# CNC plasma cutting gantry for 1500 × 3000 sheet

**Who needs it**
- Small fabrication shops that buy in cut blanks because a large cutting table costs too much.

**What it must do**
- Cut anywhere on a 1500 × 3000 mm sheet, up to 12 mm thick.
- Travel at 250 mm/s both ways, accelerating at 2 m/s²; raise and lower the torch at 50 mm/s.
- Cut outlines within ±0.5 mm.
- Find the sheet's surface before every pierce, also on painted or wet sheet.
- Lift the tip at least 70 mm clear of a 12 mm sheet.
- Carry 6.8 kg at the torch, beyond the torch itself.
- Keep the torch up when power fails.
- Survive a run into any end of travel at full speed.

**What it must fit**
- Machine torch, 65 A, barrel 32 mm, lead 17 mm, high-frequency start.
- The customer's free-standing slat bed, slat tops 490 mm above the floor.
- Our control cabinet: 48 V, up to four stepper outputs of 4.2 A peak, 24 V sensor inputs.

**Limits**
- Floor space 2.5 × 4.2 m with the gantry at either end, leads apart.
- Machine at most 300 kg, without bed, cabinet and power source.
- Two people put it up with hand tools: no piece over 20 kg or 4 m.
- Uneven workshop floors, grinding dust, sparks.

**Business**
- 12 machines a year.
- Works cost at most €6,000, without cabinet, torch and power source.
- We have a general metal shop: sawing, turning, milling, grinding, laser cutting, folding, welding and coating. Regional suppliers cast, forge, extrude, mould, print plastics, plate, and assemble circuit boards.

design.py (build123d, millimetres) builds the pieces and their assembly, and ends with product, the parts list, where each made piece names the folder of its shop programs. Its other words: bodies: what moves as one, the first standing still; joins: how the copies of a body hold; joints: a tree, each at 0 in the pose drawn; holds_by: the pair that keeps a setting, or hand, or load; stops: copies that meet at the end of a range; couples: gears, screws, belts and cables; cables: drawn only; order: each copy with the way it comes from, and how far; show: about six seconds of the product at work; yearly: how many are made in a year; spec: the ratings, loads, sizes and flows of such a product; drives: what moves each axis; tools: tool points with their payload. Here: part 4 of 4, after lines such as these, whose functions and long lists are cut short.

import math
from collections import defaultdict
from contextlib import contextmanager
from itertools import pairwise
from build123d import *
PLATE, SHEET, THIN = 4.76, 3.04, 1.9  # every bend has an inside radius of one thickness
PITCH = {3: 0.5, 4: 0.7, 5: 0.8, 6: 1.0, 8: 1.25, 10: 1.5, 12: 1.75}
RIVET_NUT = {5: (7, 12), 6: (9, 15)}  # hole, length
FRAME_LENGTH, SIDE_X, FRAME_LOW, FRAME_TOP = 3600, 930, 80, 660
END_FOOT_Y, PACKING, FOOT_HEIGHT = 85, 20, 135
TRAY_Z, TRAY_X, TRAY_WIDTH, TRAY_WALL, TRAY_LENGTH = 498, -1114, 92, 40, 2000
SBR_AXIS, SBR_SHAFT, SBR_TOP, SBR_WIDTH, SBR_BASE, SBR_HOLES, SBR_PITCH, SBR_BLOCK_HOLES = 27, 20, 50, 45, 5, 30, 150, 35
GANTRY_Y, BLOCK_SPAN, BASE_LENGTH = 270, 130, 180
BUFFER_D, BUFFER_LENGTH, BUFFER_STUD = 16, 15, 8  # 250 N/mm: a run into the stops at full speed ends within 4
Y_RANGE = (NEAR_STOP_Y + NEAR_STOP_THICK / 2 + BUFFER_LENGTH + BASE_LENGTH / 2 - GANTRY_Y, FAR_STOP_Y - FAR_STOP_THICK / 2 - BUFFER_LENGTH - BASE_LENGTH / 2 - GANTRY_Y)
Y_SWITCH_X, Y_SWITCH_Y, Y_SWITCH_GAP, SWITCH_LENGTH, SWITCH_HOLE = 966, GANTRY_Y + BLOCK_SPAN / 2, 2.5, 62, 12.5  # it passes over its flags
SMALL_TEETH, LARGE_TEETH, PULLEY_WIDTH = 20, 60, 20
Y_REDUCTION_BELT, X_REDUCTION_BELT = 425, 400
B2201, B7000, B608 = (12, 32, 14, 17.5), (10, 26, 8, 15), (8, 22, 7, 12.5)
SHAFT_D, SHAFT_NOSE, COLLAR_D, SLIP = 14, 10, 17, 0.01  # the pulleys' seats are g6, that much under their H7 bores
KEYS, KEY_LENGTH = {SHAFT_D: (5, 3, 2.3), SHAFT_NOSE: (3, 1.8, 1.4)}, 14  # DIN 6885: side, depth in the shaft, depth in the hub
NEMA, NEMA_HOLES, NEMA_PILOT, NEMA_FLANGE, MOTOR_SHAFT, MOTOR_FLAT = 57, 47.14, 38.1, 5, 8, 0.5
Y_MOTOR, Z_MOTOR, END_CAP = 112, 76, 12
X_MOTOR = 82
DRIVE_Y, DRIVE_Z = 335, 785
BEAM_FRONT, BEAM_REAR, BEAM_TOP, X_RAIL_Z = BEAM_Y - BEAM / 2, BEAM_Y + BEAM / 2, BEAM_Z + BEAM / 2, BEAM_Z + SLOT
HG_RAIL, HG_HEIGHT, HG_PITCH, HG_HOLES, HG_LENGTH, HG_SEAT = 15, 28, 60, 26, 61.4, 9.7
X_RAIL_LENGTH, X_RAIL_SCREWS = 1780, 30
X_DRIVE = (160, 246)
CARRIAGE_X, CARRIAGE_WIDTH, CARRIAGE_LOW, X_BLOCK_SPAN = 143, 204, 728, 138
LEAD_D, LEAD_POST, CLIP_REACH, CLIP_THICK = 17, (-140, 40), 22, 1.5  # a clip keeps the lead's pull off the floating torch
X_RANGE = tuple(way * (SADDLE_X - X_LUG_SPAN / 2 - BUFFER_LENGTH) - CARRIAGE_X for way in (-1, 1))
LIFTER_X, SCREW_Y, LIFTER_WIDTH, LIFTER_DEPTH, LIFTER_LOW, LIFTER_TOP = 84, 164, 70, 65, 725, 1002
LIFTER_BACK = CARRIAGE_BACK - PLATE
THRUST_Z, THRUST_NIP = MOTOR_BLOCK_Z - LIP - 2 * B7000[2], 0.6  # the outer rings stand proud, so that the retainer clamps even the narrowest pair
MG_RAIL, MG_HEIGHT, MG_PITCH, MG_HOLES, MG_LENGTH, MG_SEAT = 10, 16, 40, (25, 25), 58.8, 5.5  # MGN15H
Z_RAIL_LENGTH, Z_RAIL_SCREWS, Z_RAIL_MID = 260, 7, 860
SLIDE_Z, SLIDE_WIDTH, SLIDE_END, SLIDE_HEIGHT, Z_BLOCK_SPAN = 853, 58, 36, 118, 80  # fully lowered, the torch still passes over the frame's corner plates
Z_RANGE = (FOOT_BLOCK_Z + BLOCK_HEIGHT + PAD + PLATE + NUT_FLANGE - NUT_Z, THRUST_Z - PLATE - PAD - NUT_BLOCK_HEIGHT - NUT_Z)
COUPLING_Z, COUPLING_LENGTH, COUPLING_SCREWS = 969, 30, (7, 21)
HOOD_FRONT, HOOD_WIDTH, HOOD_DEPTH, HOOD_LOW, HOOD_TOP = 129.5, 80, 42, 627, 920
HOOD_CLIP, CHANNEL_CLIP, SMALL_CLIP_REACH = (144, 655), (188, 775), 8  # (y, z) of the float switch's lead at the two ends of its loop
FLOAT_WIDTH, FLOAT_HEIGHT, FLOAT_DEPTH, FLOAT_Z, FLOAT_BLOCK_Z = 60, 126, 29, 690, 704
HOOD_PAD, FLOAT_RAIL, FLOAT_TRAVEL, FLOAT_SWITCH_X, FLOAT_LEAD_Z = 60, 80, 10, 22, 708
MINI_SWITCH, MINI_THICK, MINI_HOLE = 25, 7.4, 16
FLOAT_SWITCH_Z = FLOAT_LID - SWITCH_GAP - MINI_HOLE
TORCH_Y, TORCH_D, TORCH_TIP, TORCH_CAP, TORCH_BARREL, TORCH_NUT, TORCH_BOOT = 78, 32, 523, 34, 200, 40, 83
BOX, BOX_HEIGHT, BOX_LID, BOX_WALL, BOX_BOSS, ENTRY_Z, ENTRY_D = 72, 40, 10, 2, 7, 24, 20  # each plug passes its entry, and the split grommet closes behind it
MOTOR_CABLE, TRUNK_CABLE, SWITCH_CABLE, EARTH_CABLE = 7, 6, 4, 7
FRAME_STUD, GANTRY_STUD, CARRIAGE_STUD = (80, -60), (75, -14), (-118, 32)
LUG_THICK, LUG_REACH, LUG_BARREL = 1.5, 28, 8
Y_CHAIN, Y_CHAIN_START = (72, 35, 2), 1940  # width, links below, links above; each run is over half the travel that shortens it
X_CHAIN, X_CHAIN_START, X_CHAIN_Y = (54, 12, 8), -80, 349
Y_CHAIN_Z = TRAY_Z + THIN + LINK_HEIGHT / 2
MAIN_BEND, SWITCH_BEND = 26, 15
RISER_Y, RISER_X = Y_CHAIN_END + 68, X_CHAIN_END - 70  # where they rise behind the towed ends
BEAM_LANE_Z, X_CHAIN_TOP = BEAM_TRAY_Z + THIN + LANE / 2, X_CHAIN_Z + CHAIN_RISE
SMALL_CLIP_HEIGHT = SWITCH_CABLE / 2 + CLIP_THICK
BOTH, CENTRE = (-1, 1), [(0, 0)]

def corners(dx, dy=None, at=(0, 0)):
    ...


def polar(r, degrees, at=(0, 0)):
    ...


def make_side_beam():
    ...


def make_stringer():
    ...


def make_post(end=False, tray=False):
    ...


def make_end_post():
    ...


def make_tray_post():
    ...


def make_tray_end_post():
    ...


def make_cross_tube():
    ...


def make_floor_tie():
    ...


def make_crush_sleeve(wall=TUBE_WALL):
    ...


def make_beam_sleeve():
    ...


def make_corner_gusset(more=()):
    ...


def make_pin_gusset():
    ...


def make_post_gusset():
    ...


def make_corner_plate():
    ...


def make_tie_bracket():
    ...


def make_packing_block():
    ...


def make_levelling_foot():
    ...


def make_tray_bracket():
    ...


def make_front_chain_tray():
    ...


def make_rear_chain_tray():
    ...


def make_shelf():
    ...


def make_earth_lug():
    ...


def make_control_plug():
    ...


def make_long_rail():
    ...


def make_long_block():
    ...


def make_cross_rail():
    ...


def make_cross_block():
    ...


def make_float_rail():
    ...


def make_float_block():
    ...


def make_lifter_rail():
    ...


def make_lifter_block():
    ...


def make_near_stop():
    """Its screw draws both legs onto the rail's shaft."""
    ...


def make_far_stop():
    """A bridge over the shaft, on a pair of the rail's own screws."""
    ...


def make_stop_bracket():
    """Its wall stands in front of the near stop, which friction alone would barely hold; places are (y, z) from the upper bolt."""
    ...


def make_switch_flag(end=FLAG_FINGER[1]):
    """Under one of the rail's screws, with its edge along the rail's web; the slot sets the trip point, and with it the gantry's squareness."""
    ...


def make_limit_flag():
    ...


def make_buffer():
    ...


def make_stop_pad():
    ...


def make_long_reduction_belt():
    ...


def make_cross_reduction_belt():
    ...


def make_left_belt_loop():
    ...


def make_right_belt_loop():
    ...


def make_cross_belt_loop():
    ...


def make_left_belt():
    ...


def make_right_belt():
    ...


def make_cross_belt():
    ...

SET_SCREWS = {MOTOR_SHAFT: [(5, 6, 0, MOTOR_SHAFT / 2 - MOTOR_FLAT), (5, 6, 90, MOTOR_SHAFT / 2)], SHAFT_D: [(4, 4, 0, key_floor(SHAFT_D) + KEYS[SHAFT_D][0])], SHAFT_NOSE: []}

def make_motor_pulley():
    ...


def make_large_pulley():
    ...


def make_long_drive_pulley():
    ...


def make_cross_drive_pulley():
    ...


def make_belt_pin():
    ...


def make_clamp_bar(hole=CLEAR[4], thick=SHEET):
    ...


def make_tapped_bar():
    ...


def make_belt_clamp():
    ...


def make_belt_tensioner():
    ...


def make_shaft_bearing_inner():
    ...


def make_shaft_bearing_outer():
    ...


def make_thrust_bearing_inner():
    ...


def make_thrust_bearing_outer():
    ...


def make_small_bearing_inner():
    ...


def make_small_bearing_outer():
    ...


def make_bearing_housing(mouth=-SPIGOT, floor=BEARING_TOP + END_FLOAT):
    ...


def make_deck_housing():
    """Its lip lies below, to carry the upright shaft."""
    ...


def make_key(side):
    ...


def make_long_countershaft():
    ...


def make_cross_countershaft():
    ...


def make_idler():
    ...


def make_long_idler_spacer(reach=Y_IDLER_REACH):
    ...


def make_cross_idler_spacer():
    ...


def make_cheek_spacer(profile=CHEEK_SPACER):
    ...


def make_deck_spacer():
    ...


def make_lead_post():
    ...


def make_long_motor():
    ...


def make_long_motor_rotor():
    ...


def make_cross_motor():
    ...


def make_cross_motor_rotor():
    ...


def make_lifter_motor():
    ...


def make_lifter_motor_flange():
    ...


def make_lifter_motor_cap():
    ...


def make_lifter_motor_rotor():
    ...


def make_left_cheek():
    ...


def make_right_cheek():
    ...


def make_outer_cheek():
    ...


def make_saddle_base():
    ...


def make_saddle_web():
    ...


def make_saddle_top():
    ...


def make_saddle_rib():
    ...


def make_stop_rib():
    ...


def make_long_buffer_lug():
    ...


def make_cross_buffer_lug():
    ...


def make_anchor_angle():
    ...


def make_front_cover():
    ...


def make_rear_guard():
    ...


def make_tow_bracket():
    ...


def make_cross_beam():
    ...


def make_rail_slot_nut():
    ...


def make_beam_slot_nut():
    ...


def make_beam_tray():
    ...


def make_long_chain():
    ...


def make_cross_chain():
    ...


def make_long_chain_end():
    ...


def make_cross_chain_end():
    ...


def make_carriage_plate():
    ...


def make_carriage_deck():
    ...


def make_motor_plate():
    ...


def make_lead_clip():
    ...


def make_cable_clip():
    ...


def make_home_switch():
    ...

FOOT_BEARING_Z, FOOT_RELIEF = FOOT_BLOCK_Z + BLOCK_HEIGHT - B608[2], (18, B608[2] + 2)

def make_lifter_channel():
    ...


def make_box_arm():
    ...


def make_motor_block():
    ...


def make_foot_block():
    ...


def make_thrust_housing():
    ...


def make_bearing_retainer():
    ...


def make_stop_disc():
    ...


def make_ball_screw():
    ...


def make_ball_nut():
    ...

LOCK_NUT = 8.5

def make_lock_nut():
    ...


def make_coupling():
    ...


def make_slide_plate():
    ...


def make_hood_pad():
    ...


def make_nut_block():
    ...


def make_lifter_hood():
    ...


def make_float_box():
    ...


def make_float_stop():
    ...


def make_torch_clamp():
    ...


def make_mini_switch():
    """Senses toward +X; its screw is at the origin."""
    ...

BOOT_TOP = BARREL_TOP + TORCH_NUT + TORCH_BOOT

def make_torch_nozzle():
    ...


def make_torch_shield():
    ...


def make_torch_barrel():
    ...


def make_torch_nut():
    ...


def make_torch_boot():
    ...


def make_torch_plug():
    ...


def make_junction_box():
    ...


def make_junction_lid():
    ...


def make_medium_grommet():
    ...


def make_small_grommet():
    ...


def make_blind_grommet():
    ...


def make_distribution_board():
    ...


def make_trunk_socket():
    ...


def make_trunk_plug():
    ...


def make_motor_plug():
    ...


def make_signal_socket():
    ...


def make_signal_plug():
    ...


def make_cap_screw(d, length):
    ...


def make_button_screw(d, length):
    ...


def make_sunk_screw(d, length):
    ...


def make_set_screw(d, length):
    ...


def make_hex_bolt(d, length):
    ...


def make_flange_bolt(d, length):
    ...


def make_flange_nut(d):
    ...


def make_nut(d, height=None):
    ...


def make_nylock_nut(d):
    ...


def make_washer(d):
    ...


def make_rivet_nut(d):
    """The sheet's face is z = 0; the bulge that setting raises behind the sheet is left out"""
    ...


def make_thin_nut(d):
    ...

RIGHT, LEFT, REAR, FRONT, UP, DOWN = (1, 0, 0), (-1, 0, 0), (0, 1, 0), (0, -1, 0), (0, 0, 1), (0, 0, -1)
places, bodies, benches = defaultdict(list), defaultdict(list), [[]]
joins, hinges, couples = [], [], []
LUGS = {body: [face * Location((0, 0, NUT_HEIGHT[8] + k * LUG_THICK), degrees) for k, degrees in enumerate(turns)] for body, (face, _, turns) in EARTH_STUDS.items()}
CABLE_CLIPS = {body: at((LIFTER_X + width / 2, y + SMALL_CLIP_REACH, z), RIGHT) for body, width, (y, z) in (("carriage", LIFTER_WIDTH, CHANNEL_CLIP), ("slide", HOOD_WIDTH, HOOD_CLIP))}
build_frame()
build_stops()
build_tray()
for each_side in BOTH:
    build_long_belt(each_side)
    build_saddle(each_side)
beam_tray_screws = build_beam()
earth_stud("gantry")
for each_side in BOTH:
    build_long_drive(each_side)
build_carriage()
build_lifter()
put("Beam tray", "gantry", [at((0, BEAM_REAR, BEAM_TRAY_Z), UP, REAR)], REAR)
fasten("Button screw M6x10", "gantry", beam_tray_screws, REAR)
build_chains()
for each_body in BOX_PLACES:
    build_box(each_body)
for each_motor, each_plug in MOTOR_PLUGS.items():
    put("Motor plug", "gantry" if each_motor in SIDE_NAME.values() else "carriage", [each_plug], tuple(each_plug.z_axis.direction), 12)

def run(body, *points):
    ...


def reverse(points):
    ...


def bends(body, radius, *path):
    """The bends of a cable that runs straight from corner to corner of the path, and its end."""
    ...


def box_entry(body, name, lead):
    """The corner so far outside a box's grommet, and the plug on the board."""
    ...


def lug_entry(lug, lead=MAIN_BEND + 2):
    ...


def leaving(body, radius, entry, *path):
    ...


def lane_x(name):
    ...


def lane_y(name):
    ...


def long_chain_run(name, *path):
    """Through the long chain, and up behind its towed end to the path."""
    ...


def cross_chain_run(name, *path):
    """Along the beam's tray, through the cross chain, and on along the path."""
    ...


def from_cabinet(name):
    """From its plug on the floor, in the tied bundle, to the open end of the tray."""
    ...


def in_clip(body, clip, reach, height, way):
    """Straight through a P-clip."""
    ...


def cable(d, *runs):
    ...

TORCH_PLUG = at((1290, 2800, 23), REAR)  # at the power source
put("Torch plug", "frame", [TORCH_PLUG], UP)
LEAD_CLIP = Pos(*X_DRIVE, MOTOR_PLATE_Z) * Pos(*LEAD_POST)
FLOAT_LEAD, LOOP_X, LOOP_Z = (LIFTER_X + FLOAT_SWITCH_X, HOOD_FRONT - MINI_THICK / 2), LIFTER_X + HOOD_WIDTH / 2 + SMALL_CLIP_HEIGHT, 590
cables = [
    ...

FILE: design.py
    # float switch: a loop of 275 hangs between the two clips, and rolls through the lifter's stroke, which needs 250
    cable(SWITCH_CABLE, leaving("carriage", SWITCH_BEND, box_entry("carriage", "switch 3", 22), (142, CHANNEL_CLIP[0], 985), (130, CHANNEL_CLIP[0], 880)),
          in_clip("carriage", CABLE_CLIPS["carriage"], SMALL_CLIP_REACH, SMALL_CLIP_HEIGHT, DOWN),
          bends("slide", 21, (LOOP_X, *CHANNEL_CLIP), (LOOP_X, CHANNEL_CLIP[0], LOOP_Z), (LOOP_X, HOOD_CLIP[0], LOOP_Z), (LOOP_X, *HOOD_CLIP)),
          bends("slide", SWITCH_BEND, (LOOP_X, *HOOD_CLIP), (LOOP_X, HOOD_CLIP[0], 670), (138, FLOAT_LEAD[1], FLOAT_LEAD_Z), (*FLOAT_LEAD, FLOAT_LEAD_Z), (*FLOAT_LEAD, FLOAT_SWITCH_Z + MINI_HOLE - MINI_SWITCH))),
    # earth: to the frame, from there to the gantry, and from there to the carriage
    cable(EARTH_CABLE, from_cabinet("earth")[:-3], reverse(leaving("frame", MAIN_BEND, lug_entry(LUGS["frame"][1], 40), (-1065, 2102, 440), (-1085, 2102, 521), (-1130, 2102, 521)))),
    cable(EARTH_CABLE, leaving("frame", MAIN_BEND, lug_entry(LUGS["frame"][0], 32), (-1060, 2035, 470), (lane_x("earth"), 2035, Y_CHAIN_Z), (lane_x("earth"), TRAY_LENGTH, Y_CHAIN_Z)),
          long_chain_run("earth", *lug_entry(LUGS["gantry"][0], RISER_Y - DRIVE_Y - GANTRY_STUD[0] - LUG_REACH))),
    cable(EARTH_CABLE, leaving("gantry", MAIN_BEND, lug_entry(LUGS["gantry"][1]), (-922, 453, 807), (-855, lane_y("earth"), 800), *[(x, lane_y("earth"), BEAM_LANE_Z) for x in (-760, X_CHAIN_START - 150)]),
          cross_chain_run("earth", *lug_entry(LUGS["carriage"][0], lane_y("earth") - X_DRIVE[1] - CARRIAGE_STUD[1] - LUG_REACH))),
    # torch lead: it bows 350 from the clip to the torch, where the lifter's and the float's strokes need 300
    cable(LEAD_D, run("frame", (TORCH_PLUG.position, FRONT), ((1250, 1750, 9), FRONT), ((1250, 1492, 300), UP), ((1250, 1720, 690), (0, 1, 0.9)), ((1250, 1926, 1167), (0, 0.3, 1)),
                      ((1100, 1950, 2200), (-1, -0.6, 0)), ((550, 1450, 1500), (-1, -1, 0))),
          run("gantry", ((50, 1000, 2000), (-0.3, -1, 0))), run("carriage", ((0, 568, 1255), (0, -0.62, -1)), ((0, 421, 1031), (0, -0.72, -1))),
          in_clip("carriage", LEAD_CLIP, CLIP_REACH, -LEAD_D / 2, FRONT),
          run("torch", ((-32, 120, 963), (0.45, -1, 0.15)), ((35, 73, 954), (1, -0.13, -0.46)), ((LIFTER_X, TORCH_Y, TORCH_TIP + BOOT_TOP), DOWN))),
]

# ---- What is made and what is bought
STEEL, TURNING_STEEL, ALUMINIUM = "mild steel S235", "free-cutting steel 11SMnPb30", "aluminium 6061-T6"
BLACK, ORANGE, GREY = "#17181b paint", "#ee5a1e paint", "#5c5c5e paint"
MADE = [
    (STEEL, BLACK, ["Side beam", "Stringer", "Post", "End post", "Tray post", "Tray end post", "Cross tube", "Floor tie", "Corner gusset", "Pin gusset", "Post gusset", "Corner plate",
                    "Tie bracket", "Tray bracket", "Tow bracket", "Stop bracket"]),
    (STEEL, GREY, ["Front chain tray", "Rear chain tray", "Shelf", "Beam tray"]),
    (STEEL, ORANGE, ["Left cheek", "Right cheek", "Outer cheek", "Saddle base", "Saddle web", "Saddle top", "Saddle rib", "Anchor angle", "Front cover", "Rear guard",
                     "Carriage plate", "Carriage deck", "Motor plate", "Lifter channel", "Box arm", "Lifter hood", "Hood pad", "Float box",
                     "Stop rib", "Long buffer lug", "Cross buffer lug", "Float stop"]),
    (STEEL, "zinc steel", ["Clamp bar", "Tapped bar", "Slide plate", "Bearing retainer", "Stop disc", "Switch flag", "Limit flag"]),
    ("structural steel S355", "zinc steel", ["Crush sleeve", "Beam sleeve"]),
    (TURNING_STEEL, "zinc steel", ["Belt pin", "Long idler spacer", "Cross idler spacer"]),
    ("steel C45", "blackened steel", ["Long countershaft", "Cross countershaft"]),
    (ALUMINIUM, "aluminium", ["Bearing housing", "Deck housing", "Belt clamp", "Belt tensioner", "Cheek spacer", "Deck spacer", "Lead post", "Nut block", "Foot block"]),
    (ALUMINIUM, "black anodised", ["Idler", "Thrust housing", "Near stop", "Far stop"]),
    (ALUMINIUM, ORANGE, ["Motor block"]),
    ("aluminium 6063-T6", "aluminium", ["Cross beam"]),
    ("acetal (POM)", "black plastic", ["Torch clamp"]),
    ("beech", "beech", ["Packing block"]),
    ("FR4", "green plastic", ["Distribution board"]),
]
MATERIAL = {name: material for material, _, names in MADE for name in names}
STANDARDS = {"Cap screw": "ISO4762", "Button screw": "ISO7380", "Sunk screw": "ISO10642", "Set screw": "ISO4026", "Hex bolt": "ISO4017", "Nut": "ISO4032", "Nylock nut": "ISO10511", "Washer": "ISO7089"}


def thread(d, start, end, male=False, pitch=None):
    return {"male": male, "d": d, "pitch": pitch or PITCH[d], "from": list(start), "to": list(end)}


def threads(d, spots, z0, z1, **kind):
    return [thread(d, (*spot, z0), (*spot, z1), **kind) for spot in spots]


def bought(name, material, finish, grams=None, tapped=None):
    entry = {"bought": name, "material": material, "finish": finish, "grams": grams, "threads": tapped}
    return {key: value for key, value in entry.items() if value}

def bought_pulley(teeth, bore):
    tapped = [thread(d, (*polar(tip + length + 2, degrees), 0), (*polar(tip + 0.5, degrees), 0)) for d, length, degrees, tip in SET_SCREWS[bore]]
    return bought(f"timing pulley HTD 5M, {teeth} teeth, 15 belt, bore {bore} H7" + " with keyway" * (bore in KEYS), "aluminium", "aluminium", None, tapped)


SBR, HGR, HGR_SHORT, MGN = (f"linear guide {rail} x {length} with {blocks}" for rail, length, blocks in (
    ("SBR20", FRAME_LENGTH, "SBR20UU blocks"), ("HGR15", X_RAIL_LENGTH, "HGH15CA blocks"), ("HGR15", FLOAT_RAIL, "HGH15CA block"), ("MGN15", Z_RAIL_LENGTH, "MGN15H blocks")))
LONG_MOTOR, CROSS_MOTOR, LIFTER_MOTOR = (f"stepper motor NEMA 23 x {length}, {torque} N m, 3 A, 48 V, with socket" for length, torque in ((Y_MOTOR, 3), (X_MOTOR, 2.2), (Z_MOTOR, 1.9)))
OPEN_BELT, BALL_SCREW, TORCH = "open toothed belt HTD 5M-15, polyurethane with steel cords", "ball screw SFU1204 x 219, ends machined to drawing", "machine plasma torch 65 A, barrel 32"
JUNCTION_BOX = "junction box 72 x 72 x 50 with snap lid, IP54"
BOUGHT = {
    "Levelling foot": bought("levelling foot M12 x 120, pad 38", "steel", "zinc steel", None, threads(12, CENTRE, 17, FOOT_HEIGHT, male=True)),
    "Long rail": bought(SBR, "steel", "aluminium", 11900),
    "Long block": bought(SBR, "aluminium", "aluminium", 200, threads(6, corners(SBR_BLOCK_HOLES), SBR_TOP, SBR_TOP - 12)),
    "Cross rail": bought(HGR, "steel", "steel", 2595),
    "Cross block": bought(HGR, "steel", "steel", 180, threads(4, corners(HG_HOLES), HG_HEIGHT, HG_HEIGHT - 6)),
    "Float rail": bought(HGR_SHORT, "steel", "steel", 116),
    "Float block": bought(HGR_SHORT, "steel", "steel", 180, threads(4, corners(HG_HOLES), HG_HEIGHT, HG_HEIGHT - 6)),
    "Lifter rail": bought(MGN, "steel", "steel", 275),
    "Lifter block": bought(MGN, "steel", "steel", 92, threads(3, corners(*MG_HOLES), MG_HEIGHT, MG_HEIGHT - 4.5)),
    "Buffer": bought("polyurethane buffer 16 x 15, 90 Shore A, stud M5", "rubber", "black rubber", 7, threads(5, CENTRE, 0, -BUFFER_STUD, male=True)),
    **{f"{use} slot nut": bought(f"slot nut M{d} for slot 8", "steel", "zinc steel", None, threads(d, CENTRE, 1.6, -4.6)) for use, d in (("Rail", 4), ("Beam", 6))},
    **{f"Rivet nut M{d}": bought(f"blind rivet nut M{d}, countersunk head, knurled", "steel", "zinc steel", None, threads(d, CENTRE, -d, -length)) for d, (_, length) in RIVET_NUT.items()},
    "Lead clip": bought(f"P-clip DIN 3016 for {LEAD_D} cable, rubber lined", "steel", "zinc steel"),
    "Cable clip": bought(f"P-clip for {SWITCH_CABLE} cable", "PA6", "black plastic"),
    "Earth lug": bought("cable lug M8 for 10 mm2 earth lead", "copper", "zinc steel"),
    "Stop pad": bought("polyurethane buffer ring 36 x 23 x 5, 90 Shore A, self-adhesive", "rubber", "black rubber"),
    **{f"Key {side}": bought(f"parallel key DIN 6885 A {side} x {side} x {KEY_LENGTH}", "steel", "steel") for side, *_ in KEYS.values()},
    # each open belt is one length, drawn as a fixed strand and a bight that travels with the drive
    **{piece: bought(OPEN_BELT, "TPU", "#dcdcd4 plastic") for which in ("Left", "Right", "Cross") for piece in (f"{which} belt", f"{which} belt loop")},
    "Long reduction belt": bought(f"toothed belt HTD {Y_REDUCTION_BELT}-5M-15", "rubber CR", "black rubber"),
    "Cross reduction belt": bought(f"toothed belt HTD {X_REDUCTION_BELT}-5M-15", "rubber CR", "black rubber"),
    "Motor pulley": bought_pulley(SMALL_TEETH, MOTOR_SHAFT),
    "Large pulley": bought_pulley(LARGE_TEETH, SHAFT_D),
    "Long drive pulley": bought_pulley(SMALL_TEETH, SHAFT_D),
    "Cross drive pulley": bought_pulley(SMALL_TEETH, SHAFT_NOSE),
    **{f"{kind} bearing {which}": entry for which in ("inner", "outer") for kind, entry in (
        ("Small", {"bought": "BEARING 608"}), ("Shaft", bought("self-aligning ball bearing 2201-2RS, 12 x 32 x 14", "steel", "steel", {"inner": 28, "outer": 25}[which])),
        ("Thrust", bought("angular contact ball bearing 7000A, 10 x 26 x 8, sealed, of a matched pair, 3.1 kN axial", "steel", "steel", {"inner": 6, "outer": 14}[which])))},
    "Long motor": bought(LONG_MOTOR, "steel", "black paint", 1100),
    "Long motor rotor": bought(LONG_MOTOR, "steel", "steel", 500),
    "Cross motor": bought(CROSS_MOTOR, "steel", "black paint", 830),
    "Cross motor rotor": bought(CROSS_MOTOR, "steel", "steel", 370),
    "Lifter motor": bought(LIFTER_MOTOR, "steel", "black paint", 640),
    "Lifter motor flange": bought(LIFTER_MOTOR, "aluminium", "aluminium", 45),
    "Lifter motor cap": bought(LIFTER_MOTOR, "aluminium", "aluminium", 65),
    "Lifter motor rotor": bought(LIFTER_MOTOR, "steel", "steel", 300),
    "Ball screw": bought(BALL_SCREW, "steel", "steel", None, threads(10, CENTRE, THRUST_Z + 2 * B7000[2] - FOOT_BEARING_Z - 1, COUPLING_Z - FOOT_BEARING_Z, male=True, pitch=1)),
    "Ball nut": bought(BALL_SCREW, "steel", "steel"),
    "Lock nut": bought("bearing lock nut M10x1", "steel", "blackened steel", None, threads(10, CENTRE, 0, LOCK_NUT, pitch=1)),
    "Coupling": bought("flexible shaft coupling 25 x 30, bores 8", "aluminium", "aluminium", None, [thread(5, (12.5, 0, z), (4, 0, z)) for z in COUPLING_SCREWS]),
    **{f"{name} {part}": bought(f"cable drag chain 25 x {width - 15} R55", "PA6", "black plastic") for name, width in (("Long", Y_CHAIN[0]), ("Cross", X_CHAIN[0])) for part in ("chain", "chain end")},
    "Home switch": bought("inductive proximity sensor M12, flush, range 4, NPN, 24 V 15 mA", "brass", "chrome", 35, threads(12, CENTRE, 6, SWITCH_LENGTH - 4, male=True, pitch=1)),
    "Mini switch": bought("inductive proximity sensor 8 x 25, flush, range 2.5, NPN, 24 V 15 mA", "ABS", "black plastic", 5),
    "Thin nut M12": {"bought": "ISO4035 M12x1"},
    "Torch barrel": bought(TORCH, "phenolic laminate", "black plastic", 520),
    "Torch nozzle": bought(TORCH, "copper", "copper"),
    "Torch shield": bought(TORCH, "ceramic", "white plastic", 40),
    "Torch nut": bought(TORCH, "PA6", "#e0303c plastic"),
    "Torch boot": bought(TORCH, "rubber", "black rubber"),
    "Torch plug": bought("plasma torch central connector plug, 100 A", "PA6", "black plastic", 180),
    "Junction box": bought(JUNCTION_BOX, "ABS", "white plastic"),
    "Junction lid": bought(JUNCTION_BOX, "ABS", "white plastic"),
    **{f"{size} grommet": bought(f"split strain-relief grommet for {d} cable, hole {ENTRY_D}", "rubber", "#d2d2d2 plastic") for size, d in (("Medium", TRUNK_CABLE), ("Small", SWITCH_CABLE))},
    "Blind grommet": bought(f"blind grommet, hole {ENTRY_D}", "rubber", "#d2d2d2 plastic"),
    **{f"{kind} {half}": bought(name, "PA6", finish) for half in ("socket", "plug") for kind, name, finish in (
        ("Trunk", "latching connector Micro-Fit 3.0, 6 poles, 5 A", "black plastic"), ("Signal", "connector JST XH, 3 poles", "white plastic"))},
    "Motor plug": bought("latching plug Micro-Fit 3.0, 4 poles, 5 A", "PA6", "black plastic"),
    "Control plug": bought("keyed cable plug GX16, 5 A, screen on its shell", "zinc", "chrome", 18),
    "Flange bolt M6x12": bought("flange bolt DIN 6921 M6x12 8.8", "steel", "zinc steel", None, threads(6, CENTRE, 0, -12, male=True)),
    **{f"Flange bolt M10x{length}": bought(f"flange bolt DIN 6921 M10x{length} 8.8", "steel", "zinc steel", None, threads(10, CENTRE, 26 - length, -length, male=True)) for length in (70, 75)},
    "Flange nut M10": bought("flange nut DIN 6923 M10, serrated", "steel", "zinc steel", None, threads(10, CENTRE, 0, 10)),
    **{piece: {"bought": f"{STANDARDS[kind]} {size}", "finish": "zinc steel"} for piece in places for kind, _, size in [piece.rpartition(" ")] if kind in STANDARDS and size[0] == "M"},
}


def slide(name, carrier, body, point, axis, travel):
    return {"name": name, "type": "slide", "on": carrier, "moves": body, "at": list(point), "axis": list(axis), "range": list(travel)}


def placed(piece, shape):
    return [place * shape for place in places[piece]]


if __name__ == "__main__":
    assembly = Compound(children=[
        *placed("Packing block", make_packing_block()),  # Packing block
        *placed("Levelling foot", make_levelling_foot()),  # Levelling foot
        *placed("Stringer", make_stringer()),  # Stringer
        *placed("Crush sleeve", make_crush_sleeve()),  # Crush sleeve
        *placed("Post", make_post()),  # Post
        *placed("End post", make_end_post()),  # End post
        *placed("Tray post", make_tray_post()),  # Tray post
        *placed("Tray end post", make_tray_end_post()),  # Tray end post
        *placed("Side beam", make_side_beam()),  # Side beam
        *placed("Beam sleeve", make_beam_sleeve()),  # Beam sleeve
        *placed("Corner gusset", make_corner_gusset()),  # Corner gusset
        *placed("Post gusset", make_post_gusset()),  # Post gusset
        *placed("Pin gusset", make_pin_gusset()),  # Pin gusset
        *placed("Belt pin", make_belt_pin()),  # Belt pin
        *placed("Floor tie", make_floor_tie()),  # Floor tie
        *placed("Tie bracket", make_tie_bracket()),  # Tie bracket
        *placed("Cross tube", make_cross_tube()),  # Cross tube
        *placed("Corner plate", make_corner_plate()),  # Corner plate
        *placed("Long rail", make_long_rail()),  # Long rail
        *placed("Switch flag", make_switch_flag()),  # Switch flag
        *placed("Limit flag", make_limit_flag()),  # Limit flag
        *placed("Long block", make_long_block()),  # Long block
        *placed("Far stop", make_far_stop()),  # Far stop
        *placed("Buffer", make_buffer()),  # Buffer
        *placed("Near stop", make_near_stop()),  # Near stop
        *placed("Stop bracket", make_stop_bracket()),  # Stop bracket
        *placed("Tray bracket", make_tray_bracket()),  # Tray bracket
        *placed("Earth lug", make_earth_lug()),  # Earth lug
        *placed("Shelf", make_shelf()),  # Shelf
        *placed("Front chain tray", make_front_chain_tray()),  # Front chain tray
        *placed("Rear chain tray", make_rear_chain_tray()),  # Rear chain tray
        *placed("Left belt", make_left_belt()),  # Left belt
        *placed("Tapped bar", make_tapped_bar()),  # Tapped bar
        *placed("Clamp bar", make_clamp_bar()),  # Clamp bar
        *placed("Belt tensioner", make_belt_tensioner()),  # Belt tensioner
        *placed("Saddle base", make_saddle_base()),  # Saddle base
        *placed("Saddle web", make_saddle_web()),  # Saddle web
        *placed("Stop rib", make_stop_rib()),  # Stop rib
        *placed("Saddle top", make_saddle_top()),  # Saddle top
        *placed("Left cheek", make_left_cheek()),  # Left cheek
        *placed("Anchor angle", make_anchor_angle()),  # Anchor angle
        *placed("Long buffer lug", make_long_buffer_lug()),  # Long buffer lug
        *placed("Cheek spacer", make_cheek_spacer()),  # Cheek spacer
        *placed("Long idler spacer", make_long_idler_spacer()),  # Long idler spacer
        *placed("Idler", make_idler()),  # Idler
        *placed("Small bearing outer", make_small_bearing_outer()),  # Small bearing outer
        *placed("Small bearing inner", make_small_bearing_inner()),  # Small bearing inner
        *placed("Home switch", make_home_switch()),  # Home switch
        *placed("Right belt", make_right_belt()),  # Right belt
        *placed("Right cheek", make_right_cheek()),  # Right cheek
        *placed("Saddle rib", make_saddle_rib()),  # Saddle rib
        *placed("Cross beam", make_cross_beam()),  # Cross beam
        *placed("Rail slot nut", make_rail_slot_nut()),  # Rail slot nut
        *placed("Beam slot nut", make_beam_slot_nut()),  # Beam slot nut
        *placed("Cross rail", make_cross_rail()),  # Cross rail
        *placed("Cross block", make_cross_block()),  # Cross block
        *placed("Long motor", make_long_motor()),  # Long motor
        *placed("Long motor rotor", make_long_motor_rotor()),  # Long motor rotor
        *placed("Motor pulley", make_motor_pulley()),  # Motor pulley
        *placed("Bearing housing", make_bearing_housing()),  # Bearing housing
        *placed("Long countershaft", make_long_countershaft()),  # Long countershaft
        *placed("Large pulley", make_large_pulley()),  # Large pulley
        *placed("Long drive pulley", make_long_drive_pulley()),  # Long drive pulley
        *placed("Shaft bearing outer", make_shaft_bearing_outer()),  # Shaft bearing outer
        *placed("Shaft bearing inner", make_shaft_bearing_inner()),  # Shaft bearing inner
        *placed("Long reduction belt", make_long_reduction_belt()),  # Long reduction belt
        *placed("Left belt loop", make_left_belt_loop()),  # Left belt loop
        *placed("Front cover", make_front_cover()),  # Front cover
        *placed("Outer cheek", make_outer_cheek()),  # Outer cheek
        *placed("Rear guard", make_rear_guard()),  # Rear guard
        *placed("Right belt loop", make_right_belt_loop()),  # Right belt loop
        *placed("Carriage plate", make_carriage_plate()),  # Carriage plate
        *placed("Carriage deck", make_carriage_deck()),  # Carriage deck
        *placed("Cross buffer lug", make_cross_buffer_lug()),  # Cross buffer lug
        *placed("Deck spacer", make_deck_spacer()),  # Deck spacer
        *placed("Lead post", make_lead_post()),  # Lead post
        *placed("Cross idler spacer", make_cross_idler_spacer()),  # Cross idler spacer
        *placed("Deck housing", make_deck_housing()),  # Deck housing
        *placed("Cross countershaft", make_cross_countershaft()),  # Cross countershaft
        *placed("Cross drive pulley", make_cross_drive_pulley()),  # Cross drive pulley
        *placed("Motor plate", make_motor_plate()),  # Motor plate
        *placed("Cross motor", make_cross_motor()),  # Cross motor
        *placed("Cross motor rotor", make_cross_motor_rotor()),  # Cross motor rotor
        *placed("Cross reduction belt", make_cross_reduction_belt()),  # Cross reduction belt
        *placed("Lead clip", make_lead_clip()),  # Lead clip
        *placed("Cross belt", make_cross_belt()),  # Cross belt
        *placed("Belt clamp", make_belt_clamp()),  # Belt clamp
        *placed("Cross belt loop", make_cross_belt_loop()),  # Cross belt loop
        *placed("Lifter channel", make_lifter_channel()),  # Lifter channel
        *placed("Box arm", make_box_arm()),  # Box arm
        *placed("Lifter rail", make_lifter_rail()),  # Lifter rail
        *placed("Lifter block", make_lifter_block()),  # Lifter block
        *placed("Slide plate", make_slide_plate()),  # Slide plate
        *placed("Ball screw", make_ball_screw()),  # Ball screw
        *placed("Ball nut", make_ball_nut()),  # Ball nut
        *placed("Nut block", make_nut_block()),  # Nut block
        *placed("Stop pad", make_stop_pad()),  # Stop pad
        *placed("Stop disc", make_stop_disc()),  # Stop disc
        *placed("Bearing retainer", make_bearing_retainer()),  # Bearing retainer
        *placed("Thrust housing", make_thrust_housing()),  # Thrust housing
        *placed("Thrust bearing outer", make_thrust_bearing_outer()),  # Thrust bearing outer
        *placed("Thrust bearing inner", make_thrust_bearing_inner()),  # Thrust bearing inner
        *placed("Lock nut", make_lock_nut()),  # Lock nut
        *placed("Motor block", make_motor_block()),  # Motor block
        *placed("Foot block", make_foot_block()),  # Foot block
        *placed("Coupling", make_coupling()),  # Coupling
        *placed("Lifter motor", make_lifter_motor()),  # Lifter motor
        *placed("Lifter motor flange", make_lifter_motor_flange()),  # Lifter motor flange
        *placed("Lifter motor cap", make_lifter_motor_cap()),  # Lifter motor cap
        *placed("Lifter motor rotor", make_lifter_motor_rotor()),  # Lifter motor rotor
        *placed("Lifter hood", make_lifter_hood()),  # Lifter hood
        *placed("Hood pad", make_hood_pad()),  # Hood pad
        *placed("Float rail", make_float_rail()),  # Float rail
        *placed("Float block", make_float_block()),  # Float block
        *placed("Mini switch", make_mini_switch()),  # Mini switch
        *placed("Cable clip", make_cable_clip()),  # Cable clip
        *placed("Float box", make_float_box()),  # Float box
        *placed("Float stop", make_float_stop()),  # Float stop
        *placed("Torch clamp", make_torch_clamp()),  # Torch clamp
        *placed("Torch barrel", make_torch_barrel()),  # Torch barrel
        *placed("Torch nozzle", make_torch_nozzle()),  # Torch nozzle
        *placed("Torch shield", make_torch_shield()),  # Torch shield
        *placed("Torch nut", make_torch_nut()),  # Torch nut
        *placed("Torch boot", make_torch_boot()),  # Torch boot
        *placed("Beam tray", make_beam_tray()),  # Beam tray
        *placed("Long chain", make_long_chain()),  # Long chain
        *placed("Long chain end", make_long_chain_end()),  # Long chain end
        *placed("Tow bracket", make_tow_bracket()),  # Tow bracket
        *placed("Cross chain", make_cross_chain()),  # Cross chain
        *placed("Cross chain end", make_cross_chain_end()),  # Cross chain end
        *placed("Junction box", make_junction_box()),  # Junction box
        *placed("Medium grommet", make_medium_grommet()),  # Medium grommet
        *placed("Blind grommet", make_blind_grommet()),  # Blind grommet
        *placed("Small grommet", make_small_grommet()),  # Small grommet
        *placed("Distribution board", make_distribution_board()),  # Distribution board
        *placed("Trunk socket", make_trunk_socket()),  # Trunk socket
        *placed("Signal socket", make_signal_socket()),  # Signal socket
        *placed("Trunk plug", make_trunk_plug()),  # Trunk plug
        *placed("Signal plug", make_signal_plug()),  # Signal plug
        *placed("Junction lid", make_junction_lid()),  # Junction lid
        *placed("Motor plug", make_motor_plug()),  # Motor plug
        *placed("Torch plug", make_torch_plug()),  # Torch plug
        *placed("Control plug", make_control_plug()),  # Control plug
        *placed("Button screw M4x12", make_button_screw(4, 12)),  # Button screw M4x12
        *placed("Button screw M4x8", make_button_screw(4, 8)),  # Button screw M4x8
        *placed("Button screw M5x12", make_button_screw(5, 12)),  # Button screw M5x12
        *placed("Button screw M5x16", make_button_screw(5, 16)),  # Button screw M5x16
        *placed("Button screw M5x20", make_button_screw(5, 20)),  # Button screw M5x20
        *placed("Button screw M6x10", make_button_screw(6, 10)),  # Button screw M6x10
        *placed("Cap screw M10x25", make_cap_screw(10, 25)),  # Cap screw M10x25
        *placed("Cap screw M3x10", make_cap_screw(3, 10)),  # Cap screw M3x10
        *placed("Cap screw M3x12", make_cap_screw(3, 12)),  # Cap screw M3x12
        *placed("Cap screw M3x6", make_cap_screw(3, 6)),  # Cap screw M3x6
        *placed("Cap screw M4x12", make_cap_screw(4, 12)),  # Cap screw M4x12
        *placed("Cap screw M4x14", make_cap_screw(4, 14)),  # Cap screw M4x14
        *placed("Cap screw M4x16", make_cap_screw(4, 16)),  # Cap screw M4x16
        *placed("Cap screw M4x20", make_cap_screw(4, 20)),  # Cap screw M4x20
        *placed("Cap screw M4x25", make_cap_screw(4, 25)),  # Cap screw M4x25
        *placed("Cap screw M5x12", make_cap_screw(5, 12)),  # Cap screw M5x12
        *placed("Cap screw M5x16", make_cap_screw(5, 16)),  # Cap screw M5x16
        *placed("Cap screw M5x45", make_cap_screw(5, 45)),  # Cap screw M5x45
        *placed("Cap screw M5x60", make_cap_screw(5, 60)),  # Cap screw M5x60
        *placed("Cap screw M5x8", make_cap_screw(5, 8)),  # Cap screw M5x8
        *placed("Cap screw M6x14", make_cap_screw(6, 14)),  # Cap screw M6x14
        *placed("Cap screw M8x40", make_cap_screw(8, 40)),  # Cap screw M8x40
        *placed("Cap screw M8x60", make_cap_screw(8, 60)),  # Cap screw M8x60
        *placed("Flange bolt M10x70", make_flange_bolt(10, 70)),  # Flange bolt M10x70
        *placed("Flange bolt M10x75", make_flange_bolt(10, 75)),  # Flange bolt M10x75
        *placed("Flange bolt M6x12", make_flange_bolt(6, 12)),  # Flange bolt M6x12
        *placed("Flange nut M10", make_flange_nut(10)),  # Flange nut M10
        *placed("Hex bolt M6x12", make_hex_bolt(6, 12)),  # Hex bolt M6x12
        *placed("Hex bolt M6x16", make_hex_bolt(6, 16)),  # Hex bolt M6x16
        *placed("Hex bolt M6x20", make_hex_bolt(6, 20)),  # Hex bolt M6x20
        *placed("Hex bolt M8x30", make_hex_bolt(8, 30)),  # Hex bolt M8x30
        *placed("Hex bolt M8x40", make_hex_bolt(8, 40)),  # Hex bolt M8x40
        *placed("Hex bolt M8x50", make_hex_bolt(8, 50)),  # Hex bolt M8x50
        *placed("Key 3", make_key(3)),  # Key 3
        *placed("Key 5", make_key(5)),  # Key 5
        *placed("Nut M12", make_nut(12)),  # Nut M12
        *placed("Nut M8", make_nut(8)),  # Nut M8
        *placed("Nylock nut M4", make_nylock_nut(4)),  # Nylock nut M4
        *placed("Nylock nut M5", make_nylock_nut(5)),  # Nylock nut M5
        *placed("Nylock nut M8", make_nylock_nut(8)),  # Nylock nut M8
        *placed("Rivet nut M5", make_rivet_nut(5)),  # Rivet nut M5
        *placed("Rivet nut M6", make_rivet_nut(6)),  # Rivet nut M6
        *placed("Set screw M4x4", make_set_screw(4, 4)),  # Set screw M4x4
        *placed("Set screw M5x6", make_set_screw(5, 6)),  # Set screw M5x6
        *placed("Sunk screw M3x30", make_sunk_screw(3, 30)),  # Sunk screw M3x30
        *placed("Sunk screw M3x8", make_sunk_screw(3, 8)),  # Sunk screw M3x8
        *placed("Sunk screw M4x10", make_sunk_screw(4, 10)),  # Sunk screw M4x10
        *placed("Sunk screw M4x20", make_sunk_screw(4, 20)),  # Sunk screw M4x20
        *placed("Thin nut M12", make_thin_nut(12)),  # Thin nut M12
        *placed("Washer M12", make_washer(12)),  # Washer M12
        *placed("Washer M8", make_washer(8)),  # Washer M8
    ])

product = {
    "name": "CNC plasma cutting gantry",
    "yearly": 12,
    "pieces": {**{name: {"folder": name.lower().replace(" ", "_"), "material": material, "finish": finish} for material, finish, names in MADE for name in names}, **BOUGHT},
    "bodies": bodies,
    "joins": joins,
    "joints": [
        slide("Y", "frame", "gantry", (-SIDE_X, GANTRY_Y, FRAME_TOP + SBR_AXIS), REAR, Y_RANGE),
        slide("X", "gantry", "carriage", (CARRIAGE_X, BEAM_FRONT - HG_RAIL / 2, X_RAIL_Z), RIGHT, X_RANGE),
        slide("Z", "carriage", "slide", (LIFTER_X, LIFTER_BACK - SHEET - MG_RAIL / 2, SLIDE_Z), UP, Z_RANGE),
        {**slide("float", "slide", "torch", (LIFTER_X, HOOD_FRONT - HG_RAIL / 2, FLOAT_BLOCK_Z), UP, (0, FLOAT_TRAVEL)), "holds_by": "load"},  # the sheet lifts it
        *hinges,
    ],
    "stops": [{"joint": joint, "at": end, "between": pair} for joint, end, *pair in (
        ("Y", Y_RANGE[0], "Saddle base-2", "Buffer-3"), ("Y", Y_RANGE[0], "Buffer-4", "Belt pin-2"),
        ("Y", Y_RANGE[1], "Saddle base-1", "Buffer-1"), ("Y", Y_RANGE[1], "Saddle base-2", "Buffer-2"),
        ("X", X_RANGE[0], "Buffer-5", "Stop rib-1"), ("X", X_RANGE[1], "Buffer-6", "Stop rib-2"),
        ("Z", Z_RANGE[0], "Stop disc-1", "Stop pad-2"), ("Z", Z_RANGE[1], "Stop pad-1", "Bearing retainer-1"),
        ("float", 0, "Float box-1", "Float rail-1"), ("float", FLOAT_TRAVEL, "Float stop-1", "Float rail-1"))],
    "couples": couples,
    # 1 N m at speed through 3:1 on a 15.9 pitch radius gives 170 N after losses; 0.5 N m at 750 rpm on the 4 lead gives 700 N; the peaks are the holding torques.
    # Without power, the lifter motor's detent (0.06 N m) and the drag of the preloaded bearings and the nut (0.025 N m) hold 130 N; slide and payload weigh 100 N
    "drives": [
        *({"joint": "Y", "by": [f"Long motor-{k}", f"Long motor rotor-{k}"], "rated": 170, "peak": 500, "speed": 250, "brake": False} for k in (1, 2)),
        {"joint": "X", "by": ["Cross motor-1", "Cross motor rotor-1"], "rated": 170, "peak": 370, "speed": 250, "brake": False},
        {"joint": "Z", "by": ["Lifter motor-1", "Lifter motor rotor-1"], "rated": 700, "peak": 2600, "speed": 50, "brake": False},
    ],
    "tools": [{"on": "Torch nozzle-1", "at": [LIFTER_X, TORCH_Y, TORCH_TIP], "payload_kg": 6.8}],
    "cables": cables,
    "order": benches[0],
    "show": [
        {"move": {"Z": 58}, "seconds": 0.4},
        {"move": {"X": -750, "Y": 150}, "seconds": 1},
        {"move": {"Z": -27}, "seconds": 0.5},
        {"move": {"Z": -32, "float": 5}, "seconds": 0.2},
        {"move": {"Z": -25, "float": 0}, "seconds": 0.2},
        {"move": {"Y": 1700}, "seconds": 1.4, "steady": True},
        {"move": {"X": 200}, "seconds": 0.9, "steady": True},
        {"move": {"X": 500, "Y": 1400}, "seconds": 0.4, "steady": True},
        {"move": {"Y": 150}, "seconds": 1.1, "steady": True},
        {"move": {"X": -750}, "seconds": 1.1, "steady": True},
        {"move": {"X": 0, "Y": 0, "Z": 0}, "seconds": 0.8},
    ],
    "spec": {"grams": 220000, "volts": 48},
}
